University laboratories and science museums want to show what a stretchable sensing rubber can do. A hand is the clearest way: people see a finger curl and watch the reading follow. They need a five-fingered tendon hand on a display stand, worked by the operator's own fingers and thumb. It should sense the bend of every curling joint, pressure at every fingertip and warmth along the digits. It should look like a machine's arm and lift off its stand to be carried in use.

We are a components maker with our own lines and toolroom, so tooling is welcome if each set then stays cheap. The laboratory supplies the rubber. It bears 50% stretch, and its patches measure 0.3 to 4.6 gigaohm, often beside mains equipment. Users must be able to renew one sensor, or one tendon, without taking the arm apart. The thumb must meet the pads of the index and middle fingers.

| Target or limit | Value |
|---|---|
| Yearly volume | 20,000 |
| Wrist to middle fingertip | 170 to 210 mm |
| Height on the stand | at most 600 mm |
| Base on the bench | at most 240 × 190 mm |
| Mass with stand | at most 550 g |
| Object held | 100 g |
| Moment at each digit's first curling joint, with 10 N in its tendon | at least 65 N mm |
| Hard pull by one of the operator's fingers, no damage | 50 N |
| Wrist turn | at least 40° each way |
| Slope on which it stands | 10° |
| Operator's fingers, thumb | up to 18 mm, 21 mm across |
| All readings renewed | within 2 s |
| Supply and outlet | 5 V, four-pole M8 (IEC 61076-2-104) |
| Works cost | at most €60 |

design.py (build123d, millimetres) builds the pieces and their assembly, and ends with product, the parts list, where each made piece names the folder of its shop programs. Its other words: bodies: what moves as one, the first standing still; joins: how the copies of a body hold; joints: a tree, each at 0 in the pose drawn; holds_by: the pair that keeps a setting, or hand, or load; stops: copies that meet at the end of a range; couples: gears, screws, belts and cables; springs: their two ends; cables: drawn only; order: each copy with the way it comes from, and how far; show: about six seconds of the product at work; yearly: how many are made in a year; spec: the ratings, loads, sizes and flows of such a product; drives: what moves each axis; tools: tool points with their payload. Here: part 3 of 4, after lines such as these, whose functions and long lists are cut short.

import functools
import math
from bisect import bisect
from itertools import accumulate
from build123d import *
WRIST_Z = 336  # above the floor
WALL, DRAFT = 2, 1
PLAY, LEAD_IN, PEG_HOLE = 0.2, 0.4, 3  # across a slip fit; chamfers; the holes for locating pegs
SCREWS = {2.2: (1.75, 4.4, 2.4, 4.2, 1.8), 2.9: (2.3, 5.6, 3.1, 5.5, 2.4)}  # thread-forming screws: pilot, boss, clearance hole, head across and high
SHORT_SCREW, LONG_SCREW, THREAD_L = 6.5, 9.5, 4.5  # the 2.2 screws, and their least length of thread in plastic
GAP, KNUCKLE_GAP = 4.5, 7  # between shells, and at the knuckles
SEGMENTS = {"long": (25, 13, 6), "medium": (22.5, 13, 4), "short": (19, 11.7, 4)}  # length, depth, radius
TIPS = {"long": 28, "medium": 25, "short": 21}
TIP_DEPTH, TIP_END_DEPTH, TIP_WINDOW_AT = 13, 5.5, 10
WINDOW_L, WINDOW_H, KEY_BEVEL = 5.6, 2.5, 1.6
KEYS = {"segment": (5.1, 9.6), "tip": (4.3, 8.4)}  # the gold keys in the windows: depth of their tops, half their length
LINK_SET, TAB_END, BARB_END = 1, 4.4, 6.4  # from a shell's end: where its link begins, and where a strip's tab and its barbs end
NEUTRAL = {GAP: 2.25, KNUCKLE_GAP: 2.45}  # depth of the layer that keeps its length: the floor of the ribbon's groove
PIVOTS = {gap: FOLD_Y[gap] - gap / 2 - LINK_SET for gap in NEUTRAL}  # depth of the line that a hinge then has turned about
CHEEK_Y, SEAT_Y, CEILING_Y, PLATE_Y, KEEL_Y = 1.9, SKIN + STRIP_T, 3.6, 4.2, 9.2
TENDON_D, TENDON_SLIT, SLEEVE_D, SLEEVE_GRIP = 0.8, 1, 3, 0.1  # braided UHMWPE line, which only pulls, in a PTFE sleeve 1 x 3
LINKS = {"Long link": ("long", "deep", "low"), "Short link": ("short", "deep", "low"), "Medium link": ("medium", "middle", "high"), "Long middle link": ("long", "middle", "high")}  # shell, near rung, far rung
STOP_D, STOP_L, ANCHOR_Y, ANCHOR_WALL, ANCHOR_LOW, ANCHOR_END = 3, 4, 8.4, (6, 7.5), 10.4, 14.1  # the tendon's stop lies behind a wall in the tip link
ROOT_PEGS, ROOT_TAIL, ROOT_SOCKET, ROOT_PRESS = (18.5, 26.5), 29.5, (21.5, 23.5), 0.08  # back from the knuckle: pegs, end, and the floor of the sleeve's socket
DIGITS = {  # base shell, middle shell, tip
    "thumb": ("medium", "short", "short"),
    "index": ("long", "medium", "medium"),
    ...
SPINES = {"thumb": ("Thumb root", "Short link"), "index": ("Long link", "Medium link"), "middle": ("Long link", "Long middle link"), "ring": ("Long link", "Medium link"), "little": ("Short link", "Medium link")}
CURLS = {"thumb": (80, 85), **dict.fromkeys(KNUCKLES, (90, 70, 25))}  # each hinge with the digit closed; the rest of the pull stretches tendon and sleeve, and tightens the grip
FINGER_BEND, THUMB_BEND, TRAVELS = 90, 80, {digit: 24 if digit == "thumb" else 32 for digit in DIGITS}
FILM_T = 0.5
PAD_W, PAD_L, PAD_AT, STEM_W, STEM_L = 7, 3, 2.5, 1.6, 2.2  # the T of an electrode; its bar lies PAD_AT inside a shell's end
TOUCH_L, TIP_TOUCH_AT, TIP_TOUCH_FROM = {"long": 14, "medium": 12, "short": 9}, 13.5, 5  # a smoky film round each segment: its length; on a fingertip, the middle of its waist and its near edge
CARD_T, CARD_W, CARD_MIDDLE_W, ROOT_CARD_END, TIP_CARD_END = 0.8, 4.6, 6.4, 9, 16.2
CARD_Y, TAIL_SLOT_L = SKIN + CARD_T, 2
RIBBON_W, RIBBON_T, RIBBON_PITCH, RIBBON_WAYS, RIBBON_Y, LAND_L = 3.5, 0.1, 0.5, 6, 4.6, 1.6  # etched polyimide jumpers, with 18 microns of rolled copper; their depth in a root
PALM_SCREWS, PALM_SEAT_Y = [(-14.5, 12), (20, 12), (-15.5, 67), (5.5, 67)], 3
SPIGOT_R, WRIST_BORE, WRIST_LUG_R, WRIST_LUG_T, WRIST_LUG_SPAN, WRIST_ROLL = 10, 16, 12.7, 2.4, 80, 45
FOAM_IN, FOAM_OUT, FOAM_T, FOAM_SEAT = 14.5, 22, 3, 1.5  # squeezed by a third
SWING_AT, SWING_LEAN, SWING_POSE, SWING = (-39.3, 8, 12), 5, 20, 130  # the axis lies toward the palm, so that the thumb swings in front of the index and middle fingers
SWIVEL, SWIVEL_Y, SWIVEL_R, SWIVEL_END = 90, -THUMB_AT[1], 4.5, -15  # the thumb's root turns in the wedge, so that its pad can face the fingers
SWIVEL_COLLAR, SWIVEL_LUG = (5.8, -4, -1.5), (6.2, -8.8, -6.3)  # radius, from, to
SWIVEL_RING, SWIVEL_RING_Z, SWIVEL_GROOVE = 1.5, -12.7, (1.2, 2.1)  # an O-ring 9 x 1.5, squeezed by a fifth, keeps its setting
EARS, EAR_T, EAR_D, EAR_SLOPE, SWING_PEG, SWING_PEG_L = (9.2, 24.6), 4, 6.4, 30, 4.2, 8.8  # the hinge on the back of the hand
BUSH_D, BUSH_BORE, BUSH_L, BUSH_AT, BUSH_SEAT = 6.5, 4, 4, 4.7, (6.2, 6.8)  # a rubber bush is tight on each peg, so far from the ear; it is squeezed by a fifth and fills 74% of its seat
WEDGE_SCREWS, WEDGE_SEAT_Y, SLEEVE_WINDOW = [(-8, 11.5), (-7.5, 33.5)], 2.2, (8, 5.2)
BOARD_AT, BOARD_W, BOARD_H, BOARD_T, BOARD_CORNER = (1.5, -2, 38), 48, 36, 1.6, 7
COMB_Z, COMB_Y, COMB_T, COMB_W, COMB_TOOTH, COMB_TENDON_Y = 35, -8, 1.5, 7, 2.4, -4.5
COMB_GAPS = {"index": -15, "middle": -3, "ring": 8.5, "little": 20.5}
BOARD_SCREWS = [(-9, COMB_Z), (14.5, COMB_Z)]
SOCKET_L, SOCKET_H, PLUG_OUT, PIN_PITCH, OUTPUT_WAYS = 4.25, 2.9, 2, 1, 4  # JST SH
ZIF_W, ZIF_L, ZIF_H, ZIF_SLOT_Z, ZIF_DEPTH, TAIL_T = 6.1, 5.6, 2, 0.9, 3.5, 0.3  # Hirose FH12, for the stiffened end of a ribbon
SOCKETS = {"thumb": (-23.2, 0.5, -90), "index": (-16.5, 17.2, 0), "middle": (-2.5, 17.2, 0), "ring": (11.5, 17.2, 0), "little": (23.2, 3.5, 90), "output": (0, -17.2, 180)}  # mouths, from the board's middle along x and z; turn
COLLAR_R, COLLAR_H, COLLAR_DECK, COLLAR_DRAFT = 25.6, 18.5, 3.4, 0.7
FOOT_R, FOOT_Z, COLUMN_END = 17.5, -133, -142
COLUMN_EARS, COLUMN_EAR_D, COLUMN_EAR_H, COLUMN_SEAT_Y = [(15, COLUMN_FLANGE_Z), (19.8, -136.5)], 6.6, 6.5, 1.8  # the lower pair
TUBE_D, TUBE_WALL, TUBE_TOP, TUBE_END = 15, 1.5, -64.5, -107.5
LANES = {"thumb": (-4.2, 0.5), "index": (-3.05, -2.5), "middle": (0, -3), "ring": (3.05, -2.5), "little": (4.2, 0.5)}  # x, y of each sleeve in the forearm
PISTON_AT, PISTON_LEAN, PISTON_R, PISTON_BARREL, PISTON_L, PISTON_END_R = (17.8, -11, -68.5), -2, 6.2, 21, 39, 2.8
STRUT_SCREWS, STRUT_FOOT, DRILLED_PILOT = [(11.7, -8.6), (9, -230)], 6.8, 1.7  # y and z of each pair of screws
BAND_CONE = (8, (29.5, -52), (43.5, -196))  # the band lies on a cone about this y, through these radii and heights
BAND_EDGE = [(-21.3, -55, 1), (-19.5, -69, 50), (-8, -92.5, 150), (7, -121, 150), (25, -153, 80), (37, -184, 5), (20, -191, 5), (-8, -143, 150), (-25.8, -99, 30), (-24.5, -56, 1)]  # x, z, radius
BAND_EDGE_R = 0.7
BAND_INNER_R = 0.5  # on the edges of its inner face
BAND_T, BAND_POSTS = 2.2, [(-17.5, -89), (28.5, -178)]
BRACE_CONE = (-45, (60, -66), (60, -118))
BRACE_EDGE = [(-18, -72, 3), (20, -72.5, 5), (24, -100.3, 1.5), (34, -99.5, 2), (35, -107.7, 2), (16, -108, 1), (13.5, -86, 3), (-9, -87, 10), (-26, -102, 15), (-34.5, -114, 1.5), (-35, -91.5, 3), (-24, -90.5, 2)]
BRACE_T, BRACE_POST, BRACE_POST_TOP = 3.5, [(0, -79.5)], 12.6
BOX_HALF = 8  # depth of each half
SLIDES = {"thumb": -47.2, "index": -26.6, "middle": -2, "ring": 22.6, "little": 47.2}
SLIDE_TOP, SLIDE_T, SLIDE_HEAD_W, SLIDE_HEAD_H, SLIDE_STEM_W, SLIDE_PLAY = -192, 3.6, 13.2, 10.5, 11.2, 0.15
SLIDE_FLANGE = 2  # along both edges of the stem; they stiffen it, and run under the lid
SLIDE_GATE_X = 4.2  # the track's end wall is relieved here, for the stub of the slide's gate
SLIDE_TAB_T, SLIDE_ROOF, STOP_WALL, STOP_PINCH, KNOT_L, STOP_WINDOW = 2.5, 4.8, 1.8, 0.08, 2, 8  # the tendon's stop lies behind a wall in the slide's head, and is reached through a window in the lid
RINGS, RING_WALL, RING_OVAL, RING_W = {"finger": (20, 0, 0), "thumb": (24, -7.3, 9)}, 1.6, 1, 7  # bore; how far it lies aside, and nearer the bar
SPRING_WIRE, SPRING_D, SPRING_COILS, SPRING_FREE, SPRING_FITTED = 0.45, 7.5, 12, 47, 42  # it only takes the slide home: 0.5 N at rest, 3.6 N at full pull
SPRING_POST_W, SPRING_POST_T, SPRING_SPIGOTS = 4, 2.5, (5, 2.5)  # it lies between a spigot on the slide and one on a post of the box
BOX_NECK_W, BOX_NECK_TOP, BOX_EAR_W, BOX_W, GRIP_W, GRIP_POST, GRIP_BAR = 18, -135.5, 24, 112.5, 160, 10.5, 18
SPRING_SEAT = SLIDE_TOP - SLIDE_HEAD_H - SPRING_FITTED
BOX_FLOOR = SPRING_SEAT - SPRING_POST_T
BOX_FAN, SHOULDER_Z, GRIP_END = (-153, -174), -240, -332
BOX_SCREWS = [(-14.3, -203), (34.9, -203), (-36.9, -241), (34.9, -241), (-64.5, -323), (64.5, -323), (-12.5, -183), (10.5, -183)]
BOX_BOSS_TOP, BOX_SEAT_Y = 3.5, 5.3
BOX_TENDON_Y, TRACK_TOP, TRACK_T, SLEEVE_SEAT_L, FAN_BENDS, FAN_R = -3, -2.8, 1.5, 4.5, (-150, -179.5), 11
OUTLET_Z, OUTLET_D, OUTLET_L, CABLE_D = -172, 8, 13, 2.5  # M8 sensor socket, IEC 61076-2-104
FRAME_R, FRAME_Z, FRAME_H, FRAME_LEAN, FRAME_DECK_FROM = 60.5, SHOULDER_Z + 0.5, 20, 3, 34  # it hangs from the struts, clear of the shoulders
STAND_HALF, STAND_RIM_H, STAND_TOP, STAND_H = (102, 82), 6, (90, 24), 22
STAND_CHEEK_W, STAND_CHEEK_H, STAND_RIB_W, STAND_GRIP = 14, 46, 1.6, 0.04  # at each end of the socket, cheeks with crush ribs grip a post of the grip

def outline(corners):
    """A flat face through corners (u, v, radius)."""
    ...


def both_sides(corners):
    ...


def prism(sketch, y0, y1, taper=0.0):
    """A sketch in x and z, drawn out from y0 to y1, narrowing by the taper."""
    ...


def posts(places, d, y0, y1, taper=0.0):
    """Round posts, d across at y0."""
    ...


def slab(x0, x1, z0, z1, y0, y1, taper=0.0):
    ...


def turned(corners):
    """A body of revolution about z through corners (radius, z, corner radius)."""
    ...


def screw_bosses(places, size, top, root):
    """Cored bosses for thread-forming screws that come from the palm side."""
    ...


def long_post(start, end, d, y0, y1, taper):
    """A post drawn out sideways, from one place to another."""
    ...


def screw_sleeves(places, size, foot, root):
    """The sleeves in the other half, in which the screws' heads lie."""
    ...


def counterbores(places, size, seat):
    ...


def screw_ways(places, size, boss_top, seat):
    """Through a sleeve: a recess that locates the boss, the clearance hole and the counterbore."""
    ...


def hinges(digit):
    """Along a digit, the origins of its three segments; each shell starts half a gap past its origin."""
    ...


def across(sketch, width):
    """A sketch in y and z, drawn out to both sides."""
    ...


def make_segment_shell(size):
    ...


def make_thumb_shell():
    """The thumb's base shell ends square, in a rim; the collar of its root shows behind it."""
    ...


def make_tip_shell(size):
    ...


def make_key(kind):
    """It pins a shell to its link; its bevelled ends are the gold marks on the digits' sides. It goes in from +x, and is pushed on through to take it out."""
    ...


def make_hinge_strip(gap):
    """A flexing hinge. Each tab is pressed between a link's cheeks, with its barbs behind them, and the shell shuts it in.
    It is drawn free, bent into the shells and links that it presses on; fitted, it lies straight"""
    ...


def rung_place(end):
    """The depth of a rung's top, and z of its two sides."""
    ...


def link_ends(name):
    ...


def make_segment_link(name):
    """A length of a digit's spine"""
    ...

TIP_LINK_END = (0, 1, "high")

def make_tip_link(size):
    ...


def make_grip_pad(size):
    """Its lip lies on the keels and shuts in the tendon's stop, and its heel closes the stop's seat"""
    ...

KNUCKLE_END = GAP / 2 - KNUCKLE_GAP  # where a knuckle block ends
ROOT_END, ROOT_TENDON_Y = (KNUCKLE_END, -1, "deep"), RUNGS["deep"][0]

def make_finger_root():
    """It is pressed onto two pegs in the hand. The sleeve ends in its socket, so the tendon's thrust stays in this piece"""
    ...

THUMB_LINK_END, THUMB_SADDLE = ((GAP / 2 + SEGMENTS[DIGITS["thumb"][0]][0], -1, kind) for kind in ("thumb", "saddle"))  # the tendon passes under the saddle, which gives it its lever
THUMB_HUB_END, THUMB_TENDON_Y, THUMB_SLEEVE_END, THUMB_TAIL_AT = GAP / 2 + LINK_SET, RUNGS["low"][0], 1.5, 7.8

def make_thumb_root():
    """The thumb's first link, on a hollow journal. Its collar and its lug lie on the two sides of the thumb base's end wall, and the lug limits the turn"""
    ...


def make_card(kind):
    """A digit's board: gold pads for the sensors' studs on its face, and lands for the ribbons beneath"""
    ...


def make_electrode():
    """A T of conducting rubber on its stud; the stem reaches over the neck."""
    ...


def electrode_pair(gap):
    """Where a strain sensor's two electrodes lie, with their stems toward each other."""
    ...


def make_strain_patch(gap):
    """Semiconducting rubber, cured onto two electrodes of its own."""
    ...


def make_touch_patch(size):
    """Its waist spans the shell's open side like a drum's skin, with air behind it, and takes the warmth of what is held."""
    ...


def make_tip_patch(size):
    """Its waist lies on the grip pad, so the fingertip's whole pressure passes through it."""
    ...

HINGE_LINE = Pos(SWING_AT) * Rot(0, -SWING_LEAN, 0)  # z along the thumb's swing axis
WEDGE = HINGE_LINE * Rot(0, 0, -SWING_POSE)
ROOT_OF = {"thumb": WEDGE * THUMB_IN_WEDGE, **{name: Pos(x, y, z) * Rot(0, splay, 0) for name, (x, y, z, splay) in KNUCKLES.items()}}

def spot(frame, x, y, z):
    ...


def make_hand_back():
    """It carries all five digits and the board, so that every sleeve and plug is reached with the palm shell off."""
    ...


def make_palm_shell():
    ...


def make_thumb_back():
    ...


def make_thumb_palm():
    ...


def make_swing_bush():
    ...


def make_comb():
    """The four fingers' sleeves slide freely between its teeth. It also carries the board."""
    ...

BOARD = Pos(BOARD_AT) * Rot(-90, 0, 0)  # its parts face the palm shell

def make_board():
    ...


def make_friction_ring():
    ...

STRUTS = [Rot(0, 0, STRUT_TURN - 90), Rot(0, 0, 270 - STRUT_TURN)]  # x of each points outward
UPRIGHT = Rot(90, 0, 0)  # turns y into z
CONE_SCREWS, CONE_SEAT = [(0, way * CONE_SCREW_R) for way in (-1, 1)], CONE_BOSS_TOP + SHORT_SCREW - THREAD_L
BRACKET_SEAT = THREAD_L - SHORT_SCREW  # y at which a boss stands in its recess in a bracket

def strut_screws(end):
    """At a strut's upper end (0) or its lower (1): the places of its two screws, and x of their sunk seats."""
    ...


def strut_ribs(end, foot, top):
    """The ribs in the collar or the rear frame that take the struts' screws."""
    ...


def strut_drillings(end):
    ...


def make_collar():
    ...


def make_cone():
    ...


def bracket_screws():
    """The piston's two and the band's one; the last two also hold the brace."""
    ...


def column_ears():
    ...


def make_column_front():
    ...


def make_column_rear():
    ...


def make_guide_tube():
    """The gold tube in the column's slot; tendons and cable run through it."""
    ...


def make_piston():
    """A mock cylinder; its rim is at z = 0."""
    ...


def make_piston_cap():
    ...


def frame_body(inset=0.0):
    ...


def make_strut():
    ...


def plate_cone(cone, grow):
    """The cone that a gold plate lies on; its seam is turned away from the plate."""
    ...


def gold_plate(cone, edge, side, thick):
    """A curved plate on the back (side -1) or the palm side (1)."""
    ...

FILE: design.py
def make_band():
    """Two cored posts carry it, one on the column's bracket and one on the slide box."""
    pilot, boss = SCREWS[2.2][:2]
    feet = list(zip(BAND_POSTS, (BRACKET_SEAT, -BOX_HALF)))
    stems = [posts([place], boss, y, -40, -0.6) & plate_cone(BAND_CONE, -BAND_T / 2) for place, y in feet]
    cores = [posts([place], pilot, y, -40, 0.6) & plate_cone(BAND_CONE, -BAND_T - 1) for place, y in feet]
    square_tipped = [(*BAND_EDGE[0][:2], 0), *BAND_EDGE[1:-1], (*BAND_EDGE[-1][:2], 0)]
    with BuildPart() as band:
        add(gold_plate(BAND_CONE, square_tipped, -1, BAND_T))
        inner = band.faces().sort_by(SortBy.AREA)[-2:].sort_by(Axis.Y)[1]
        fillet(inner.edges().sort_by(Axis.Z)[:-1], BAND_INNER_R)
        add(prism(outline(BAND_EDGE), BAND_CONE[0], -60), mode=Mode.INTERSECT)  # rounds the tip
        fillet(band.faces().sort_by(SortBy.AREA)[-2:].sort_by(Axis.Y)[0].edges(), BAND_EDGE_R)
        add(stems)
        add(cores, mode=Mode.SUBTRACT)
    return band.part


def brace_screws():
    """Places and seats of the brace's screws: two through sleeves into the piston and the band, one into the column."""
    return [(bracket_screws()[1:], BRACKET_SEAT + LONG_SCREW - THREAD_L), (BRACE_POST, BRACE_POST_TOP + SHORT_SCREW - THREAD_L)]


def make_brace():
    (sides, seat), (middle, middle_seat) = brace_screws()
    sleeves = screw_sleeves(sides, 2.2, 0, 20) & plate_cone(BRACE_CONE, -BRACE_T / 3)
    with BuildPart() as brace:
        add(gold_plate(BRACE_CONE, BRACE_EDGE, 1, BRACE_T))
        add(sleeves)
        add([posts(sides, SCREWS[2.2][2], 0, seat), counterbores(sides, 2.2, seat)], mode=Mode.SUBTRACT)
        add(screw_ways(middle, 2.2, BRACE_POST_TOP, middle_seat), mode=Mode.SUBTRACT)
    return brace.part


# ---------------------------------------------------------------- slide box, rear frame and stand
BOX_ROOM = BOX_HALF - WALL
SLIDE_Y = SLIDE_PLAY - BOX_ROOM  # a slide's face that lies on the floor of the box
SPRING_Y = SLIDE_Y + SLIDE_T + SLIDE_PLAY + SPRING_D / 2


def box_plan(inset):
    """A neck, a fan, the box, and under it a spade grip."""
    neck, shoulder, grip = BOX_NECK_W / 2, BOX_W / 2, GRIP_W / 2
    edge = [(neck, BOX_NECK_TOP + 3 * inset, 0), (neck, COLUMN_END - 5, 3), (neck + 12, BOX_FAN[0], 20), (shoulder, BOX_FAN[1], 18), (shoulder, SHOULDER_Z, 0), (grip, SHOULDER_Z, 6), (grip, GRIP_END, 14)]
    with BuildSketch() as plan:
        add(outline(both_sides(edge)))
        add(outline(both_sides([(grip - GRIP_POST, BOX_FLOOR - WALL, 4), (grip - GRIP_POST, GRIP_END + GRIP_BAR, 6)])), mode=Mode.SUBTRACT)
        if inset:
            offset(amount=-inset)
    return plan.sketch


@functools.cache
def box_body(side, inset=0.0):
    """The outside of the box (side -1) or its lid (1); with an inset, the room within."""
    with BuildPart() as body:
        add(prism(box_plan(inset), -side * inset / 4, side * (BOX_HALF - inset), DRAFT))
        rim = body.faces().sort_by(Axis.Y)[0 if side < 0 else -1].edges()
        chamfer([edge for edge in rim if edge.center().Z < BOX_NECK_TOP - 0.5], 1.2 - inset * 0.4)
    return body.part


def box_ears(side):
    return [slab(way * (BOX_NECK_W / 2 - 1), way * BOX_EAR_W / 2, BOX_NECK_TOP - 0.3, BOX_NECK_TOP - 2.8, 0, side * 5, DRAFT) for way in (-1, 1)]


def fan_curve(digit):
    """A sleeve's way through the fan, to its seat."""
    x, outer = LANES[digit][0], LANES[digit][1] > 0
    with BuildLine() as way:
        FilletPolyline((x, COLUMN_END), (x, FAN_BENDS[0] - 6 * (not outer)), (SLIDES[digit], FAN_BENDS[1]), (SLIDES[digit], SLIDE_TOP + TRACK_T), radius=FAN_R)
    return way.wire()


def fan_marks(digit):
    """Stations along a sleeve's way through the fan, from where the ways have parted to a little short of its seat."""
    start, end = (0.33, 0.86) if LANES[digit][1] > 0 else (0.55, 0.82)
    return [start + (end - start) * k / 24 for k in range(25)]


def fan_guides():
    """A pair of low ribs along each tendon's sleeve."""
    with BuildSketch() as plan:
        for digit in DIGITS:
            way, marks = fan_curve(digit), fan_marks(digit)
            for side in (-1, 1):
                with BuildLine():
                    sides = [Spline(*[way @ t + (way % t).cross(Vector(0, 0, side)) * (SLEEVE_D / 2 + gap) for t in marks]) for gap in (SLIDE_PLAY, TRACK_T)]
                    Line(sides[0] @ 0, sides[1] @ 0)
                    Line(sides[0] @ 1, sides[1] @ 1)
                make_face()
    return prism(plan.sketch, -BOX_ROOM - 1, BOX_TENDON_Y)


def sleeve_seat(x):
    """A trough that pinches a sleeve, and a wall that bears its end; only the tendon passes the slit."""
    half, floor = (SLEEVE_D - SLEEVE_GRIP) / 2, SLIDE_TOP + TRACK_T
    with BuildPart() as seat:
        add(slab(x - half - 1.4, x + half + 1.4, SLIDE_TOP, floor + SLEEVE_SEAT_L, -BOX_ROOM - 1, BOX_TENDON_Y + half, 0.6))
        add(slab(x - half, x + half, floor, floor + SLEEVE_SEAT_L + 1, BOX_TENDON_Y - half, 0), mode=Mode.SUBTRACT)
        add(slab(x - TENDON_SLIT / 2, x + TENDON_SLIT / 2, SLIDE_TOP - 1, floor + 1, BOX_TENDON_Y - TENDON_SLIT / 2, 0), mode=Mode.SUBTRACT)
    return seat.part


def spigot(length):
    """Along z, a pin that centres a spring's end."""
    r = SPRING_POST_W / 2 - 0.2
    return turned([(0, -1), (r, -1), (r, length - 2 * LEAD_IN), (r - 2 * LEAD_IN, length), (0, length)])

def spring_post(x):
    """It rises through the slot of a slide's stem, and seats the spring before the lid is on."""
    half = SPRING_POST_W / 2
    with BuildPart() as post:
        add(slab(x - half, x + half, BOX_FLOOR + PLAY, SPRING_SEAT + 0.1, -BOX_ROOM - 1, SPRING_Y + SPRING_D / 2, 0.6))
        add(slab(x - half, x + half, BOX_FLOOR - 1, BOX_FLOOR + 1, -BOX_ROOM - 1, 0, 0.6))
    return post.part


def spigot_windows():
    """Through the floor under each post's spigot."""
    return [slab(x - SPRING_POST_W / 2, x + SPRING_POST_W / 2, SPRING_SEAT, SPRING_SEAT + SPRING_SPIGOTS[1] + 0.3, SPRING_Y, -BOX_HALF - 1, -0.6) for x in SLIDES.values()]


def floor_slots():
    """Where the two rails of each slide's stem leave the box."""
    return [slab(x + way * SPRING_POST_W / 2, x + way * (SLIDE_STEM_W / 2 + SLIDE_PLAY), BOX_FLOOR + 1, BOX_FLOOR - WALL - 1, -BOX_ROOM, 0.5, -0.6) for x in SLIDES.values() for way in (-1, 1)]


def make_slide_box():
    guide, stem = SLIDE_HEAD_W / 2 + SLIDE_PLAY, SLIDE_STEM_W / 2 + SLIDE_PLAY
    with BuildSketch() as tracks:  # round each slide's head: its ends are the stops
        with Locations((0, SLIDE_TOP)):
            Rectangle(SLIDES["little"] - SLIDES["thumb"], TRACK_T, align=(Align.CENTER, Align.MIN))
        for digit, x in SLIDES.items():
            stop = SLIDE_TOP - SLIDE_HEAD_H - TRAVELS[digit]
            with Locations((x, (SLIDE_TOP + stop) / 2)):
                Rectangle(2 * (guide + TRACK_T), SLIDE_TOP - stop + 2 * TRACK_T)
                Rectangle(2 * guide, SLIDE_TOP - stop, mode=Mode.SUBTRACT)
            with Locations((x, stop)):
                Rectangle(2 * stem, 6, mode=Mode.SUBTRACT)
            with Locations((x, SLIDE_TOP)):
                Rectangle(SLEEVE_D, 6, mode=Mode.SUBTRACT)
            with Locations((x + SLIDE_GATE_X, SLIDE_TOP)):
                Rectangle(2.4, 0.6, mode=Mode.SUBTRACT)
    with BuildPart() as room:
        add(box_body(-1, WALL))
        add(prism(tracks.sketch, -BOX_ROOM - 1, TRACK_TOP), mode=Mode.SUBTRACT)
        add(fan_guides(), mode=Mode.SUBTRACT)
    with BuildPart() as box:
        add(box_body(-1))
        add(box_ears(-1))
        add(room.part, mode=Mode.SUBTRACT)
        add(screw_bosses(BOX_SCREWS, 2.9, BOX_BOSS_TOP, -BOX_ROOM))
        add([sleeve_seat(x) for x in SLIDES.values()])
        add(floor_slots(), mode=Mode.SUBTRACT)
        add([spring_post(x) for x in SLIDES.values()])
        add(spigot_windows(), mode=Mode.SUBTRACT)
        add([Pos(x, SPRING_Y, SPRING_SEAT) * spigot(SPRING_SPIGOTS[1]) for x in SLIDES.values()])
        add(posts(BAND_POSTS[1:], SCREWS[2.2][2], -BOX_HALF, -BOX_ROOM), mode=Mode.SUBTRACT)
    return box.part


def make_box_lid():
    near, far, sleeve = SPRING_D / 2 + 0.4, SPRING_D / 2 + 1.7, BOX_TENDON_Y + SLEEVE_D / 2
    with BuildPart() as lid:
        add(box_body(1))
        add(box_ears(1))
        add(box_body(1, WALL), mode=Mode.SUBTRACT)
        for x in SLIDES.values():  # two ribs hold each slide down and house its spring; a third keeps the sleeve in its seat
            add([slab(x + way * near, x + way * far, SLIDE_TOP - 0.5, SHOULDER_Z + 5, 0, BOX_ROOM + 0.5, -0.6) for way in (-1, 1)])
            add(slab(x - 0.6, x + 0.6, SLIDE_TOP + 0.5, SLIDE_TOP + TRACK_T + SLEEVE_SEAT_L, sleeve, BOX_ROOM + 0.5, -0.6))
        add([slab(way * 9, way * reach, z - 0.6, z + 0.6, sleeve + PLAY, BOX_ROOM + 0.5, -0.6) for z, reach in ((-165, 31), (-172, 41)) for way in (-1, 1)])  # over the sleeves
        add(screw_sleeves(BOX_SCREWS, 2.9, BOX_BOSS_TOP - 1.2, BOX_ROOM + 0.5))
        add(screw_ways(BOX_SCREWS, 2.9, BOX_BOSS_TOP, BOX_SEAT_Y), mode=Mode.SUBTRACT)
        add(posts([(x, SLIDE_TOP - STOP_WALL - (STOP_L + KNOT_L) / 2) for x in SLIDES.values()], STOP_WINDOW, BOX_HALF, BOX_ROOM, -DRAFT), mode=Mode.SUBTRACT)
        add(posts([(0, OUTLET_Z)], OUTLET_D + PLAY, BOX_ROOM, BOX_HALF), mode=Mode.SUBTRACT)
        add(counterbores(BAND_POSTS[1:], 2.2, BOX_ROOM), mode=Mode.SUBTRACT)  # the driver's way to the band's screw
    return lid.part


def stop_pocket():
    """In a slide's head: a trough that pinches the tendon's stop and holds the knot behind it, and a wall that bears the pull; only the tendon passes its slit."""
    y, half, top = BOX_TENDON_Y - SLIDE_Y, (STOP_D - STOP_PINCH) / 2, SLIDE_ROOF
    section = both_sides([(half, y - STOP_D / 2, half - 0.1), (half, top - LEAD_IN, 0), (half + 2 * LEAD_IN, top + LEAD_IN, 0)])
    with BuildPart() as pocket:
        extrude(Pos(0, 0, -STOP_WALL) * outline(section), STOP_L + KNOT_L, dir=(0, 0, -1))
        add(slab(-TENDON_SLIT / 2, TENDON_SLIT / 2, 1, -STOP_WALL, y - TENDON_SLIT / 2, top + LEAD_IN))
    return pocket.part


def stem_slot():
    """The box's spring post stands in it."""
    half = SPRING_POST_W / 2 + SLIDE_PLAY
    return slab(-half, half, 0.1 - SLIDE_HEAD_H, BOX_FLOOR - WALL - SLIDE_TOP - 0.4, SPRING_Y - SLIDE_Y, 0, -0.6)


def ring_centre(kind):
    bore, aside, drop = RINGS[kind]
    return aside, BOX_FLOOR - WALL - SLIDE_TOP - 1 - RING_OVAL - RING_WALL - bore / 2 - drop


def ring_bore(kind):
    r, (x, z) = RINGS[kind][0] / 2, ring_centre(kind)
    return Pos(x, 0, z) * Rot(-90, 0, 0) * turned([(0, 0), (r + LEAD_IN, 0), (r, LEAD_IN), (r + 0.1, RING_W - LEAD_IN), (r + 0.1 + LEAD_IN, RING_W), (0, RING_W)])


def make_slide(kind):
    """Its head's top is at z = 0, and y = 0 lies on the floor of the box. The ring is thickest where the finger bends it most."""
    half, (x, z) = SPRING_D / 2, ring_centre(kind)
    end, edge = z + RINGS[kind][0] / 8, SLIDE_STEM_W / 2 - 0.05
    with BuildSketch() as plan:
        Rectangle(SLIDE_HEAD_W, SLIDE_HEAD_H, align=(Align.CENTER, Align.MAX))
        Rectangle(SLIDE_STEM_W, -end, align=(Align.CENTER, Align.MAX))
    with BuildPart() as slide:
        add(prism(plan.sketch, 0, SLIDE_T, 0.6))
        add([slab(way * edge, way * (edge - SLIDE_FLANGE), -0.3, end + 0.1, SLIDE_T, -SLIDE_Y - SLIDE_PLAY, 0.6) for way in (-1, 1)])
        add(long_post((x, z - RING_OVAL), (x, z + RING_OVAL), RINGS[kind][0] + 2 * RING_WALL, 0, RING_W, DRAFT))
        add(slab(-half, half, SLIDE_TAB_T - SLIDE_HEAD_H, -SLIDE_HEAD_H, SLIDE_T, 2 * (BOX_ROOM - SLIDE_PLAY), 0.6))  # the spring bears on this tab
        add([ring_bore(kind), stem_slot()], mode=Mode.SUBTRACT)
        add(Pos(0, SPRING_Y - SLIDE_Y, -SLIDE_HEAD_H) * Rot(180, 0, 0) * spigot(SPRING_SPIGOTS[0]))
        add(slab(-half - 0.15, half + 0.15, -0.2, 1 - SLIDE_HEAD_H, SLIDE_T, SLIDE_ROOF, DRAFT))
        add(stop_pocket(), mode=Mode.SUBTRACT)
    return slide.part


def make_slide_spring():
    with BuildPart() as spring:
        with BuildSketch():
            Circle(SPRING_D / 2)
            Circle(SPRING_D / 2 - SPRING_WIRE, mode=Mode.SUBTRACT)
        extrude(amount=SPRING_FITTED)
    return spring.part


def frame_opening():
    """The deck is open but for two gussets, whose notches locate it on the edges of the slide box."""
    with BuildPart() as opening:
        with BuildSketch(Plane.XY.offset(FRAME_Z + FRAME_H - WALL - 0.5)):
            Circle(FRAME_R - 8)
            Rectangle(2 * FRAME_DECK_FROM, 2 * FRAME_R, mode=Mode.INTERSECT)
            fillet(vertices(), 6)
            Rectangle(BOX_W + 0.6, 2 * BOX_HALF + 0.3)
        extrude(amount=WALL + 1)
    return opening.part


def frame_moulding():
    room = frame_body(WALL) - strut_ribs(1, STRUT_SCREWS[1][1] - 3, FRAME_Z + FRAME_H)
    with BuildPart() as frame:
        add(frame_body())
        add(room, mode=Mode.SUBTRACT)
        add(frame_opening(), mode=Mode.SUBTRACT)
    return frame.part


def make_rear_frame():
    with BuildPart() as frame:
        add(frame_moulding())
        add(strut_drillings(1), mode=Mode.SUBTRACT)
    return frame.part


def stand_body(inset=0.0):
    with BuildPart() as body:
        for z, (a, b), full in ((-inset, STAND_HALF, 0.95), (STAND_RIM_H - inset * 0.8, [half - 0.2 for half in STAND_HALF], 0.95), (STAND_H - inset, STAND_TOP, 0.6)):
            with BuildSketch(Plane.XY.offset(z)):
                RectangleRounded(2 * (a - inset), 2 * (b - inset), (b - inset) * full)
        loft(ruled=True)
    return body.part


def stand_socket(grow=0.0):
    """It takes the bar of the grip."""
    with BuildPart() as socket:
        with BuildSketch(Plane.XY.offset(WRIST_Z + GRIP_END - grow)):
            RectangleRounded(GRIP_W + 0.6 + 2 * grow, 2 * BOX_HALF + 0.3 + 2 * grow, 1 + grow)
        extrude(amount=STAND_CHEEK_H, taper=-0.6)
    return socket.part


def stand_cheeks():
    """The socket's walls rise at both its ends."""
    with BuildPart() as cheeks:
        with BuildSketch(Plane.XY.offset(STAND_H - 0.5)):
            with GridLocations(GRIP_W + 2 * WALL + 2 - STAND_CHEEK_W, 0, 2, 1):
                RectangleRounded(STAND_CHEEK_W, 2 * (BOX_HALF + WALL) + 1.7, 2)
        extrude(amount=STAND_CHEEK_H - STAND_H + 0.5, taper=0.6)
    return cheeks.part


def stand_ribs():
    """Each post of the grip is pinched between two ribs, and a third bears on its edge; all have a lead-in."""
    foot = WRIST_Z + GRIP_END

    def rib(face):
        return outline([(face, foot - 0.5, 0), (face + 1.2, foot - 0.5, 0), (face + 1.2, STAND_CHEEK_H, 0), (face + 0.6, STAND_CHEEK_H, 0), (face, STAND_CHEEK_H - 2.5, 0)])

    side, edge = across(rib(BOX_HALF - STAND_GRIP), STAND_RIB_W), across(rib(GRIP_W / 2 - STAND_GRIP), STAND_RIB_W)
    return [*(Pos(way * (GRIP_W - GRIP_POST - 2) / 2, 0, 0) * Rot(0, 0, turn) * side for way in (-1, 1) for turn in (0, 180)), *(Rot(0, 0, turn) * edge for turn in (-90, 90))]


def make_stand():
    with BuildPart() as room:
        add(stand_body(WALL))
        add(stand_socket(WALL), mode=Mode.SUBTRACT)
    with BuildPart() as stand:
        add(stand_body())
        add(room.part, mode=Mode.SUBTRACT)
        add(stand_cheeks())
        add(stand_socket(), mode=Mode.SUBTRACT)
        add(stand_ribs())
    return stand.part


# ---------------------------------------------------------------- bought pieces
def make_screw(size, length):
    """A pan-head thread-forming screw with a cross recess."""
    head, high = SCREWS[size][3:]
    with BuildPart() as screw:
        add(turned([(0, -length), (0.1 * size, -length), (size / 2, 0.8 * size - length), (size / 2, 0), (head / 2, 0), (head / 2, 0.55 * high), (head / 3, high), (0, high)]))
        with BuildSketch(Plane.XY.offset(high)):
            Rectangle(head / 2, size / 5)
            Rectangle(size / 5, head / 2)
        extrude(amount=-high / 2, mode=Mode.SUBTRACT)
    return screw.part


def make_swivel_ring():
    with BuildPart() as ring:
        Torus(SWIVEL_R + SWIVEL_RING / 2, SWIVEL_RING / 2)
    return ring.part


def make_tendon_stop():
    return turned([(TENDON_D / 2, -STOP_L / 2), (STOP_D / 2, -STOP_L / 2), (STOP_D / 2, STOP_L / 2), (TENDON_D / 2, STOP_L / 2)])


def make_header(ways):
    """A JST SH side-entry header; its mouth is at y = 0 and faces -y."""
    with BuildPart() as header:
        Box(ways * PIN_PITCH + 2, SOCKET_L, SOCKET_H, align=(Align.CENTER, Align.MIN, Align.MIN))
        add(plug_nose(ways, 0), mode=Mode.SUBTRACT)
    return header.part


def plug_nose(ways, tight):
    with BuildPart() as nose:
        with Locations((0, 0, SOCKET_H / 2 + 0.1)):
            Box(ways * PIN_PITCH + 0.6 + tight, 3, 1.8 + tight, align=(Align.CENTER, Align.MIN, Align.CENTER))
    return nose.part


def make_plug(ways):
    with BuildPart() as plug:
        with Locations((0, 0, 0.1)):
            Box(ways * PIN_PITCH + 1, PLUG_OUT, SOCKET_H - 0.1, align=(Align.CENTER, Align.MAX, Align.MIN))
        add(plug_nose(ways, 0.02))
    return plug.part


def make_ribbon_header():
    """A flip-lock socket; its mouth is at y = 0 and faces -y."""
    with BuildPart() as header:
        Box(ZIF_W, ZIF_L, ZIF_H, align=(Align.CENTER, Align.MIN, Align.MIN))
        with Locations((0, 0, ZIF_SLOT_Z)):
            Box(RIBBON_W, ZIF_DEPTH, TAIL_T - 0.02, align=(Align.CENTER, Align.MIN, Align.CENTER), mode=Mode.SUBTRACT)
    return header.part


def make_ribbon_end():
    with BuildPart() as end:
        with Locations((0, -PLUG_OUT, ZIF_SLOT_Z)):
            Box(RIBBON_W, ZIF_DEPTH + PLUG_OUT, TAIL_T, align=(Align.CENTER, Align.MIN, Align.CENTER))
    return end.part


def make_outlet():
    """A four-pole M8 panel socket, mounted from behind; its flange bears at z = 0."""
    with BuildPart() as outlet:
        add(turned([(0, -5.5), (3, -5.5), (3, -2), (5.5, -2), (5.5, 0), (OUTLET_D / 2, 0), (OUTLET_D / 2, OUTLET_L), (2.7, OUTLET_L), (2.7, OUTLET_L - 5), (0, OUTLET_L - 5)]))
        with Locations((0, 0, OUTLET_L - 5)):
            with PolarLocations(1.5, 4):
                Cylinder(0.5, 4, align=(Align.CENTER, Align.CENTER, Align.MIN))
    return outlet.part


def make_outlet_nut():
    with BuildPart() as nut:
        with BuildSketch():
            RegularPolygon(13 / 2, 6, major_radius=False)
            Circle(OUTLET_D / 2, mode=Mode.SUBTRACT)
        extrude(amount=4)
    return nut.part


# ---------------------------------------------------------------- where the pieces go
UP = Pos(0, 0, WRIST_Z)
FROM_PALM = Rot(-90, 0, 0)  # turns a screw's head, or a socket's face, toward the palm side
CARD = Pos(0, CARD_Y, 0) * UPRIGHT  # a digit's board faces the back
PISTON = Pos(PISTON_AT) * Rot(0, PISTON_LEAN, 0)
PLACES, BODIES, JOINS, JOINTS, STOPS, COUPLES, SPRINGS, CABLES = {}, {"frame": []}, [], [], [], [], [], []


def place(piece, where, body="frame"):
    """Notes one more copy of a piece, and gives its name."""
    PLACES.setdefault(piece, []).append(UP * where)
    name = f"{piece}-{len(PLACES[piece])}"
    BODIES.setdefault(body, []).append(name)
    return name


def point(frame, x, y, z):
    return [round(v, 3) for v in spot(UP * frame, x, y, z)]


def heading(frame, x, y, z):
    return [round(v, 4) for v in (spot(frame, x, y, z) - spot(frame, 0, 0, 0)).normalized()]


def via(body, frame, at, way):
    return [body, point(frame, *at), heading(frame, *way)]


def step(copies, frame, way, travel):
    return {"put": copies, "from": heading(frame, *way), "travel": travel}


def bodies_of(digit):
    return ["thumb base" if digit == "thumb" else "hand", *(f"{digit} {part}" for part in ("first", "second", "tip"))]


def socket_frame(name):
    x, z, turn = SOCKETS[name]
    return BOARD * Pos(x, -z, BOARD_T) * Rot(0, 0, turn)


def lay_digit(digit):
    """Places a digit's spine, boards, shells and pad. Gives its steps of assembly, and its shells from the knuckle block outward."""
    sizes, root, bodies, thumb = DIGITS[digit], ROOT_OF[digit], bodies_of(digit), digit == "thumb"
    links, shells = [None if thumb else place("Finger root", root, bodies[0])], [None if thumb else "Hand back-1"]
    strips, keys, cards = [], [], [None if thumb else place("Root board", root * Pos(0, 0, KNUCKLE_END) * Rot(0, 180, 0) * CARD, bodies[0])]
    for k, (size, origin, link) in enumerate(zip(sizes, hinges(digit), (*SPINES[digit], f"{sizes[2].title()} tip link"))):
        start, joint, tip, swivel = root * Pos(0, 0, origin + GAP / 2), f"{digit} {k + 1}", k == 2, thumb and not k
        links.append(place(link, root if swivel else start, bodies[k + 1]))
        shells.append(place("Thumb shell" if swivel else f"{size.title()} {'tip' if tip else 'shell'}", start, bodies[k + 1]))
        keys.append(place("Tip key" if tip else "Segment key", start * Pos(0, 0, TIP_WINDOW_AT if tip else SEGMENTS[size][0] / 2), bodies[k + 1]))
        cards.append(place("Root board", root * Pos(0, 0, THUMB_LINK_END[0]) * Rot(0, 180, 0) * CARD, bodies[1]) if swivel else place("Tip board" if tip else f"{size.title()} board", start * CARD, bodies[k + 1]))
        JOINS.extend([[keys[k], links[k + 1], "snap"], [keys[k], shells[k + 1], "press"]])
        between = {"name": joint, "type": "hinge", "on": bodies[k], "moves": bodies[k + 1]}
        if swivel:  # the thumb's first joint has no neck and no sensor: it turns about the thumb's length, and is set by hand
            JOINTS.append({**between, "at": point(root, 0, SWIVEL_Y, SWIVEL_LUG[1]), "axis": heading(root, 0, 0, -1), "range": [0, SWIVEL], "holds_by": ["Swivel ring-1", links[1]]})
            STOPS.extend({"joint": joint, "at": end, "between": [links[1], half]} for end, half in ((0, "Thumb back-1"), (SWIVEL, "Thumb palm-1")))
            continue
        gap = GAP if k else KNUCKLE_GAP
        strips.append(place("Hinge strip" if k else "Knuckle strip", start * Pos(0, 0, -gap / 2), bodies[k]))
        JOINS.extend([strips[-1], link, "press"] for link in links[k:])
        JOINTS.append({**between, "at": point(start, 0, PIVOTS[gap], -gap / 2), "axis": heading(root, -1, 0, 0), "range": [0, THUMB_BEND if joint == "thumb 2" else FINGER_BEND], "flexes": strips[-1]})
        STOPS.append({"joint": joint, "at": 0, "between": shells[k:]})
        if k == thumb:
            STOPS.append({"joint": joint, "at": JOINTS[-1]["range"][1], "between": links[k:]})
        COUPLES.append({"follows": joint, "drive": f"{digit} pull", "ratio": CURLS[digit][k - thumb] / TRAVELS[digit], "cable": True})
    stop = place("Tendon stop", start * Pos(0, ANCHOR_Y, ANCHOR_WALL[1] + STOP_L / 2), bodies[3])
    pad = place(f"{sizes[2].title()} grip pad", start, bodies[3])
    JOINS.append([pad, links[3], "snap"])
    if not thumb:
        JOINS.append([links[0], shells[0], "press"])
    steps = [{"put": [links[thumb]]}, *(step([link], root, (0, 0, 1), 6) for link in links[thumb + 1:])]  # tongue into fork, in a jig
    steps += [step(strips, root, (0, -1, 0), 6), step(cards[thumb:], root, (0, -1, 0), 6), *(step([shell], root, (0, -1, 0), 20) for shell in shells[1:]), step(keys, root, (1, 0, 0), 25)]
    return {"spine": steps, "tip": [step([stop], root, (0, 1, 0), 12), step([pad], root, (0, 1, 0), 15)], "shells": shells}


def necks(digit):
    """A digit's flexing hinges: the number of the body before each, its gap, and z of its middle."""
    gaps = [KNUCKLE_GAP, GAP, GAP]
    return [(on, gap, origin + (GAP - gap) / 2) for on, (gap, origin) in enumerate(zip(gaps, hinges(digit)))][digit == "thumb":]


def lay_sensors(digit, shells):
    """Places a digit's sensors. Each is a unit of its own, without leads, and is buttoned on from outside. Gives the steps of assembly."""
    root, bodies, steps = ROOT_OF[digit], bodies_of(digit), []
    for on, gap, z in necks(digit):
        middle, reach, group = root * Pos(0, 0, z), gap / 2 + PAD_AT, f"{digit} strain sensor {on + 1}"
        pads = [place("Electrode", middle * where, body) for where, body in zip(electrode_pair(gap), bodies[on:])]
        patch = place("Strain patch" if on else "Knuckle strain patch", middle, bodies[on])
        JOINS.extend([pad, shell, "snap"] for pad, shell in zip(pads, shells[on:]))
        # The patch is cured onto both electrodes and stretches between them
        JOINS.append([patch, pads[0], "overmould"])
        SPRINGS.append({"copy": patch, "from": [bodies[on], point(middle, 0, -FILM_T / 2, -reach)], "to": [bodies[on + 1], point(middle, 0, -FILM_T / 2, reach)]})
        steps += [{"group": group, "steps": [{"put": pads}, step([patch], root, (0, 1, 0), 5)]}, step([f"@{group}"], root, (0, -1, 0), 8)]
    bands = []
    for on, gap, z in necks(digit):  # a band round the segment beyond each
        size = DIGITS[digit][on]
        kind, middle = ("tip", TIP_TOUCH_AT) if on == 2 else ("touch", SEGMENTS[size][0] / 2)
        bands.append(place(f"{size.title()} {kind} patch", root * Pos(0, 0, z + gap / 2 + middle), bodies[on + 1]))
        JOINS.append([bands[-1], shells[on + 1], "snap"])
    return [*steps, {"put": bands, "in_place": "wound"}]  # one stud is buttoned in, the band is led round the segment, and then the other


def tendon_marks(digit):
    """A tendon's way through its digit, over the rungs and past the keys: the body, y and z of each station."""
    def over(on, end, start):
        top, *sides = rung_place(end)
        return [(on, top - TENDON_D / 2, start + z) for z in sorted(sides)]

    saddle = [(1, ROOT_TENDON_Y, z) for z in sorted(rung_place(THUMB_SADDLE)[1:])]
    marks = [(1, THUMB_TENDON_Y, THUMB_HUB_END), *saddle, *over(1, THUMB_LINK_END, 0)] if digit == "thumb" else [(0, ROOT_TENDON_Y, -ROOT_SOCKET[0]), *over(0, ROOT_END, 0)]
    starts = [origin + GAP / 2 for origin in hinges(digit)]
    for on, (link, start) in enumerate(zip(SPINES[digit], starts), 1):
        if link in LINKS:
            near, far = link_ends(link)
            key = [] if near[2] == "deep" else [(on, KEYS["segment"][0] - TENDON_D / 2, start + (far[0] - WINDOW_L) / 2)]
            marks += [*over(on, near, start), *key, *over(on, far, start)]
    return [*marks, *over(3, TIP_LINK_END, starts[2]), *((3, ANCHOR_Y, starts[2] + ANCHOR_WALL[1] + z) for z in (-0.5, STOP_L / 2))]


def lay_pull(digit):
    """Places a digit's slide with its tendon's stop and its spring, and draws its tendon and the sleeve round it. Gives the steps for its slide."""
    x, body, here, travel = SLIDES[digit], f"{digit} slide", Pos(), TRAVELS[digit]
    slide = place("Thumb slide" if digit == "thumb" else "Slide", Pos(x, SLIDE_Y, SLIDE_TOP), body)
    anchor = (x, BOX_TENDON_Y, SLIDE_TOP - STOP_WALL - STOP_L / 2)
    stop = place("Tendon stop", Pos(anchor), body)
    spring = place("Slide spring", Pos(x, SPRING_Y, SPRING_SEAT))
    JOINTS.append({"name": f"{digit} pull", "type": "slide", "on": "frame", "moves": body, "at": point(here, x, SLIDE_Y, SLIDE_TOP), "axis": [0, 0, -1], "range": [0, travel]})
    STOPS.extend({"joint": f"{digit} pull", "at": end, "between": [slide, "Slide box-1"]} for end in (0, travel))
    SPRINGS.append({"copy": spring, "from": ["frame", point(here, x, SPRING_Y, SPRING_SEAT)], "to": [body, point(here, x, SPRING_Y, SPRING_SEAT + SPRING_FITTED)]})
    fan, (lane, lane_y), up, root, bodies = fan_curve(digit), LANES[digit], (0, 0, 1), ROOT_OF[digit], bodies_of(digit)
    parted = fan_marks(digit)[0]
    stations = [(t, BOX_TENDON_Y) for t in (1, *fan_marks(digit)[::-4])] + [(parted * k / 4, lane_y + (BOX_TENDON_Y - lane_y) * k / 4) for k in (3, 2, 1, 0)]
    way = [via("frame", here, ((fan @ t).X, y, (fan @ t).Y), (-(fan % t).X, 0, -(fan % t).Y)) for t, y in stations]
    way += [via("frame", here, (lane, lane_y, z), up) for z in (TUBE_END - 6, TUBE_TOP + 6, -COLLAR_H)]
    if digit == "thumb":
        way += [via("hand", here, (lane, 1.5, 4), (-0.05, 0.1, 1)), via("hand", here, (-8.6, 3, 16.4), (-0.8, 0.1, 1)), via("hand", here, (-19, 3.3, 25), (-1, 0.05, 0.5)), via("hand", HINGE_LINE, (8, -2.6, 15.4), (-1, 0.3, 0.1))]
        way += [via("thumb base", WEDGE, (0, 0.8, 17.6), (-1, 0.1, 0.45)), via(bodies[1], root, (0, THUMB_TENDON_Y, SWIVEL_END), up), via(bodies[1], root, (0, THUMB_TENDON_Y, THUMB_SLEEVE_END), up)]
    else:
        gap, tail = COMB_GAPS[digit], spot(root, 0, ROOT_TENDON_Y, -ROOT_TAIL)
        way += [via("hand", here, (lane, lane_y, 6), ((gap - lane) / 80, -0.15 * (lane_y > 0), 1))]
        way += [via("hand", here, ((lane + gap) / 2, COMB_TENDON_Y + 0.5, BOARD_AT[2] - BOARD_H / 2), ((gap - lane) / 25, -0.1, 1)), via("hand", here, (gap, COMB_TENDON_Y, COMB_Z), ((tail.X - lane) / 70, -0.02, 1))]
        way += [via("hand", root, (0, ROOT_TENDON_Y, -z), up) for z in (ROOT_TAIL, ROOT_SOCKET[1])]
    CABLES.append({"d": SLEEVE_D, "finish": "black plastic", "through": way})
    CABLES.append({"d": TENDON_D, "finish": "#b8923c plastic", "through": [via(body, here, anchor, up), *way, *(via(bodies[on], root, (0, y, z), up) for on, y, z in tendon_marks(digit))]})
    return [step([slide], here, (0, 1, 0), 25), step([stop], here, (0, 1, 0), 15)]


def lay_ribbon_way(digit, x):
    """One of the ways of a digit's ribbons, so far from their middle. A ribbon lies in the groove of each strip, with its soldered ends
    shut in between the boards and the strip's tabs, and a last one goes through the root to the digit's socket."""
    root, bodies, plug, up, down = ROOT_OF[digit], bodies_of(digit), socket_frame(digit), (0, 0, 1), (0, 0, -1)
    land, under = LINK_SET + LAND_L, CARD_Y + RIBBON_T / 2
    ways = [[via(bodies[on], root, (x, under, z - gap / 2 - land), up), via(bodies[on], root, (x, NEUTRAL[gap] - RIBBON_T / 2, z - gap / 2), up),
             via(bodies[on + 1], root, (x, NEUTRAL[gap] - RIBBON_T / 2, z + gap / 2), up), via(bodies[on + 1], root, (x, under, z + gap / 2 + land), up)] for on, gap, z in necks(digit)]
    on, gap, z = necks(digit)[0]
    end = z - gap / 2 - ROOT_CARD_END
    slot = THUMB_TAIL_AT if digit == "thumb" else end
    run = [(CARD_Y - RIBBON_T / 2, z) for z in (end - LAND_L, slot)] if digit == "thumb" else []
    tail = [via(bodies[on], root, (x, y, z), down) for y, z in ((under, end + LAND_L), (under, end), *run)]
    tail += [via(bodies[on], root, (x, SEAT_Y, slot - TAIL_SLOT_L / 2), (0, 1, -0.3)), via(bodies[on], root, (x, RIBBON_Y, slot - TAIL_SLOT_L - 0.5), down)]
    if digit == "thumb":  # a bight inside the palm gives it the slack for swing and swivel
        tail += [via(bodies[on], root, (x, RIBBON_Y, SWIVEL_END), down), via("thumb base", WEDGE, (-2, -1.4, 18.7 + x), (1, 0.1, -0.3)), via("hand", HINGE_LINE, (8, -3.5, 18.7 + x), (1, -0.2, 0))]
        tail += [via("hand", HINGE_LINE, (16, -2, 19 + x), (0.5, 0.7, 0.5)), via("hand", plug, (x, -PLUG_OUT - 3, ZIF_H + 2), (0, -0.3, -1))]
    else:
        side = {"index": 4, "middle": 3.5, "ring": -3.5, "little": 3.5}[digit]
        tail += [via("hand", root, (x, RIBBON_Y, -ROOT_TAIL), down), via("hand", root, (x + side, ROOT_TENDON_Y, -ROOT_TAIL - 4), (side / 8, 1, -0.3))]
    tail += [via("hand", plug, (x, -PLUG_OUT - out, ZIF_SLOT_Z), (0, 1, 0)) for out in (1.2, 0)]
    CABLES.extend({"d": RIBBON_T, "finish": "#9a5a1c plastic", "through": way} for way in (*ways, tail))


LAID = {digit: lay_digit(digit) for digit in DIGITS}
SENSOR_STEPS = {digit: lay_sensors(digit, LAID[digit]["shells"]) for digit in DIGITS}
SLIDE_STEPS = [part for digit in DIGITS for part in lay_pull(digit)]
for digit in DIGITS:
    for lane in range(RIBBON_WAYS):
        lay_ribbon_way(digit, (lane - (RIBBON_WAYS - 1) / 2) * RIBBON_PITCH)
place("Swivel ring", ROOT_OF["thumb"] * Pos(0, SWIVEL_Y, SWIVEL_RING_Z), "thumb base")
HEADERS = [place("Output header" if name == "output" else "Sensor header", socket_frame(name), "hand") for name in SOCKETS]
PLUGS = [place("Output plug" if name == "output" else "Sensor plug", socket_frame(name), "hand") for name in SOCKETS]
BUSHES = [place("Swing bush", HINGE_LINE * Pos(0, 0, face + way * BUSH_AT), "hand") for face, way in zip(EARS, (-1, 1))]
SCREWS_IN = {
    "palm": [place("Case screw", Pos(x, PALM_SEAT_Y, z) * FROM_PALM, "hand") for x, z in PALM_SCREWS],
    "box": [place("Case screw", Pos(x, BOX_SEAT_Y, z) * FROM_PALM) for x, z in BOX_SCREWS],
    "thumb": [place("Small screw", WEDGE * Pos(x, WEDGE_SEAT_Y, z) * FROM_PALM, "thumb base") for x, z in WEDGE_SCREWS],
    "column": [place("Small screw", Pos(x, COLUMN_SEAT_Y, z) * FROM_PALM) for x, z in column_ears()],
    "piston": [place("Small screw", Pos(x, 0, z) * FROM_PALM) for x, z in bracket_screws()[:1]],
    "band": [place("Small screw", Pos(x, -BOX_ROOM, z) * FROM_PALM) for x, z in BAND_POSTS[1:]],
    "brace": [place(screw, Pos(x, seat, z) * FROM_PALM) for screw, (places, seat) in zip(("Long screw", "Small screw"), brace_screws()) for x, z in places],
    "collar": [place("Small screw", Pos(x, y, CONE_SEAT)) for x, y in CONE_SCREWS],
    "struts": [[place("Long screw", turn * Pos(seat, y, z) * Rot(0, 90, 0)) for places, seat in map(strut_screws, (0, 1)) for y, z in places] for turn in STRUTS],
    "board": [place("Board screw", Pos(x, BOARD_AT[1] + BOARD_T, z) * FROM_PALM, "hand") for x, z in BOARD_SCREWS],
}


def copies(piece, shape):
    return [where * shape for where in PLACES[piece]]


if __name__ == "__main__":
    strut = make_strut()

    assembly = Compound(children=[
        Pos(0, 0, 0) * make_stand(),  # Stand-1
        UP * make_slide_box(),  # Slide box-1
        UP * make_box_lid(),  # Box lid-1
        *copies("Slide", make_slide("finger")),  # Slide
        *copies("Thumb slide", make_slide("thumb")),  # Thumb slide
        *copies("Slide spring", make_slide_spring()),  # Slide spring
        UP * Pos(0, BOX_ROOM, OUTLET_Z) * FROM_PALM * make_outlet(),  # Outlet-1
        UP * Pos(0, BOX_HALF, OUTLET_Z) * FROM_PALM * make_outlet_nut(),  # Outlet nut-1
        UP * make_rear_frame(),  # Rear frame-1
        UP * make_column_front(),  # Column front-1
        UP * make_column_rear(),  # Column rear-1
        UP * Pos(0, 0, TUBE_END) * make_guide_tube(),  # Guide tube-1
        UP * PISTON * make_piston(),  # Piston-1
        UP * PISTON * make_piston_cap(),  # Piston cap-1
        UP * make_band(),  # Band-1
        UP * make_brace(),  # Brace-1
        *[UP * turn * strut for turn in STRUTS],  # Strut
        UP * make_cone(),  # Cone-1
        UP * make_collar(),  # Collar-1
        UP * Pos(0, 0, -FOAM_SEAT) * make_friction_ring(),  # Friction ring-1
        UP * make_hand_back(),  # Hand back-1
        UP * make_palm_shell(),  # Palm shell-1
        UP * make_comb(),  # Comb-1
        UP * BOARD * make_board(),  # Readout board-1
        *copies("Sensor header", make_ribbon_header()),  # Sensor header
        *copies("Sensor plug", make_ribbon_end()),  # Sensor plug
        *copies("Output header", make_header(OUTPUT_WAYS)),  # Output header
        *copies("Output plug", make_plug(OUTPUT_WAYS)),  # Output plug
        UP * WEDGE * make_thumb_back(),  # Thumb back-1
        UP * WEDGE * make_thumb_palm(),  # Thumb palm-1
        *copies("Swing bush", make_swing_bush()),  # Swing bush
        *copies("Swivel ring", make_swivel_ring()),  # Swivel ring
        *copies("Finger root", make_finger_root()),  # Finger root
        *copies("Thumb root", make_thumb_root()),  # Thumb root
        *copies("Long link", make_segment_link("Long link")),  # Long link
        *copies("Long middle link", make_segment_link("Long middle link")),  # Long middle link
        *copies("Medium link", make_segment_link("Medium link")),  # Medium link
        *copies("Short link", make_segment_link("Short link")),  # Short link
        *copies("Long tip link", make_tip_link("long")),  # Long tip link
        *copies("Medium tip link", make_tip_link("medium")),  # Medium tip link
        *copies("Short tip link", make_tip_link("short")),  # Short tip link
        *copies("Long shell", make_segment_shell("long")),  # Long shell
        *copies("Medium shell", make_segment_shell("medium")),  # Medium shell
        *copies("Short shell", make_segment_shell("short")),  # Short shell
        *copies("Thumb shell", make_thumb_shell()),  # Thumb shell
        *copies("Long tip", make_tip_shell("long")),  # Long tip
        *copies("Medium tip", make_tip_shell("medium")),  # Medium tip
        *copies("Short tip", make_tip_shell("short")),  # Short tip
        *copies("Segment key", make_key("segment")),  # Segment key
        *copies("Tip key", make_key("tip")),  # Tip key
        *copies("Hinge strip", make_hinge_strip(GAP)),  # Hinge strip
        *copies("Knuckle strip", make_hinge_strip(KNUCKLE_GAP)),  # Knuckle strip
        *copies("Long grip pad", make_grip_pad("long")),  # Long grip pad
        *copies("Medium grip pad", make_grip_pad("medium")),  # Medium grip pad
        *copies("Short grip pad", make_grip_pad("short")),  # Short grip pad
        *copies("Tendon stop", make_tendon_stop()),  # Tendon stop
        *copies("Root board", make_card("root")),  # Root board
        *copies("Long board", make_card("long")),  # Long board
        *copies("Medium board", make_card("medium")),  # Medium board
        *copies("Short board", make_card("short")),  # Short board
        *copies("Tip board", make_card("tip")),  # Tip board
        *copies("Electrode", make_electrode()),  # Electrode
        *copies("Strain patch", make_strain_patch(GAP)),  # Strain patch
        *copies("Knuckle strain patch", make_strain_patch(KNUCKLE_GAP)),  # Knuckle strain patch
        *copies("Long touch patch", make_touch_patch("long")),  # Long touch patch
        *copies("Medium touch patch", make_touch_patch("medium")),  # Medium touch patch
        *copies("Short touch patch", make_touch_patch("short")),  # Short touch patch
        *copies("Long tip patch", make_tip_patch("long")),  # Long tip patch
        *copies("Medium tip patch", make_tip_patch("medium")),  # Medium tip patch
        *copies("Short tip patch", make_tip_patch("short")),  # Short tip patch
        *copies("Case screw", make_screw(2.9, 9.5)),  # Case screw
        *copies("Small screw", make_screw(2.2, SHORT_SCREW)),  # Small screw
        *copies("Long screw", make_screw(2.2, LONG_SCREW)),  # Long screw
        *copies("Board screw", make_screw(2.2, 13)),  # Board screw
    ])

BLACK, GOLD, COPPER, BRONZE = "#0e0e16 plastic", "#d2a630 plastic", "#cf9440 plastic", "#6e4e20 plastic"
HERE, BACK, PALM, ABOVE = Pos(), (0, -1, 0), (0, 1, 0), (0, 0, 1)


def made(names, material, finish):
    return {name: {"folder": name.lower().replace(" ", "_"), "material": material, "finish": finish} for name in names}


def every(piece):
    return [f"{piece}-{k + 1}" for k in range(len(PLACES[piece]))]


def pulled(**travel):
    return {f"{digit} pull": TRAVELS[digit] * travel.get(digit, 0) for digit in DIGITS}


product = {
    "name": "Five-fingered tendon hand with rubber sensor skin",
    "yearly": 20000,
    "pieces": {
        **made(["Stand", "Slide box", "Box lid", "Rear frame", "Column front", "Column rear", "Piston", "Strut", "Collar", "Hand back", "Palm shell", "Thumb back", "Thumb palm", "Thumb shell"], "ABS", BLACK),
        **made([f"{size.title()} shell" for size in SEGMENTS] + [f"{size.title()} tip" for size in TIPS], "ABS", BLACK),
        **made(["Cone", "Guide tube", "Piston cap"], "ABS", GOLD),
        **made(["Band", "Brace"], "ABS", COPPER),
        **made(["Finger root", "Thumb root", *LINKS], "acetal (POM)", BLACK),
        **made(["Hinge strip", "Knuckle strip"], "TPU", BRONZE),
        **made([f"{size.title()} grip pad" for size in TIPS], "silicone", "black rubber"),
        **made(["Slide", "Thumb slide", "Segment key", "Tip key"] + [f"{size.title()} tip link" for size in TIPS], "acetal (POM)", GOLD),
        **made(["Comb"], "acetal (POM)", "white plastic"),
        # The electrodes' silicone is filled with silver wires, and the patches' with semiconducting fibrils
        **made(["Electrode"], "silicone", "#ece6c8 rubber"),
        **made(["Strain patch", "Knuckle strain patch"], "silicone", "#8a4a4c rubber"),
        **made([f"{size.title()} {kind} patch" for size in SEGMENTS for kind in ("touch", "tip")], "silicone", "#22242b plastic"),
        **made(["Swing bush"], "rubber NBR", "black rubber"),
        **made(["Friction ring"], "foam", "dark grey rubber"),
        **made(["Slide spring"], "spring steel", "steel"),
        **made(["Readout board", "Root board", "Long board", "Medium board", "Short board", "Tip board"], "FR4", "green"),
        "Swivel ring": {"bought": "ORING 9x1.5"},
        "Case screw": {"bought": "TAPPING 2.9x9.5", "finish": "blackened steel"},
        "Small screw": {"bought": "TAPPING 2.2x6.5", "finish": "blackened steel"},
        "Long screw": {"bought": "TAPPING 2.2x9.5", "finish": "blackened steel"},
        "Board screw": {"bought": "TAPPING 2.2x13"},
        "Outlet nut": {"bought": "ISO4035 M8x1"},
        "Tendon stop": {"bought": "crimp stop sleeve 3 x 4 for 0.8 mm line", "material": "brass", "finish": "brass", "grams": 0.2},
        "Sensor header": {"bought": "Hirose FH12-6S-0.5SH flip-lock header, 6 ways, 50 V 0.5 A", "material": "PA6", "finish": "ivory plastic", "grams": 0.15},
        "Sensor plug": {"bought": "stiffened plug end of a flat polyimide jumper, 6 ways, pitch 0.5, 50 V 0.5 A", "material": "PET", "finish": "#9a5a1c plastic", "grams": 0.01},
        "Output header": {"bought": "JST SM04B-SRSS-TB header, 4 ways, 50 V 1 A", "material": "PA6", "finish": "ivory plastic", "grams": 0.1},
        "Output plug": {"bought": "JST SHR-04V-S keyed plug, 4 ways, 50 V 1 A", "material": "PA6", "finish": "white plastic", "grams": 0.1},
        "Outlet": {"bought": "M8 panel socket, 4 poles, 30 V 3 A", "material": "brass", "finish": "nickel", "grams": 4, "threads": [{"male": True, "d": OUTLET_D, "pitch": 1, "from": [0, 0, 0], "to": [0, 0, OUTLET_L]}]},
    },
    "bodies": {
        **BODIES,
        "hand": BODIES["hand"] + ["Hand back-1", "Palm shell-1", "Comb-1", "Readout board-1"],
        "thumb base": BODIES["thumb base"] + ["Thumb back-1", "Thumb palm-1"],
    },
    "joins": [
        *JOINS,
        ["Slide box-1", "Stand-1", "rests"],
        ["Piston cap-1", "Piston-1", "glue"],
        *[[bush, "Hand back-1", "press"] for bush in BUSHES],
        *[[header, "Readout board-1", "solder"] for header in HEADERS],
        *[[plug, header, "press"] for plug, header in zip(PLUGS, HEADERS)],  # the plugs hold by their own friction lock
    ],
    "joints": [
        {"name": "wrist roll", "type": "hinge", "on": "frame", "moves": "hand", "at": [0, 0, WRIST_Z], "axis": [0, 0, 1], "range": [-WRIST_ROLL, WRIST_ROLL], "holds_by": ["Friction ring-1", "Hand back-1"]},
        {"name": "thumb swing", "type": "hinge", "on": "hand", "moves": "thumb base", "at": point(HINGE_LINE, 0, 0, sum(EARS) / 2), "axis": heading(HINGE_LINE, 0, 0, -1), "range": [-SWING_POSE, SWING - SWING_POSE], "holds_by": ["Swing bush-1", "Thumb back-1"]},
        *JOINTS,
    ],
    "stops": [
        *STOPS,
        *[{"joint": "wrist roll", "at": end, "between": ["Hand back-1", "Collar-1"]} for end in (-WRIST_ROLL, WRIST_ROLL)],
        {"joint": "thumb swing", "at": -SWING_POSE, "between": ["Thumb back-1", "Hand back-1"]},
        {"joint": "thumb swing", "at": SWING - SWING_POSE, "between": ["Thumb palm-1", "Hand back-1"]},
    ],
    "couples": COUPLES,
    "springs": SPRINGS,
    "drives": [],  # it has no motors: the operator's fingers pull the five rings
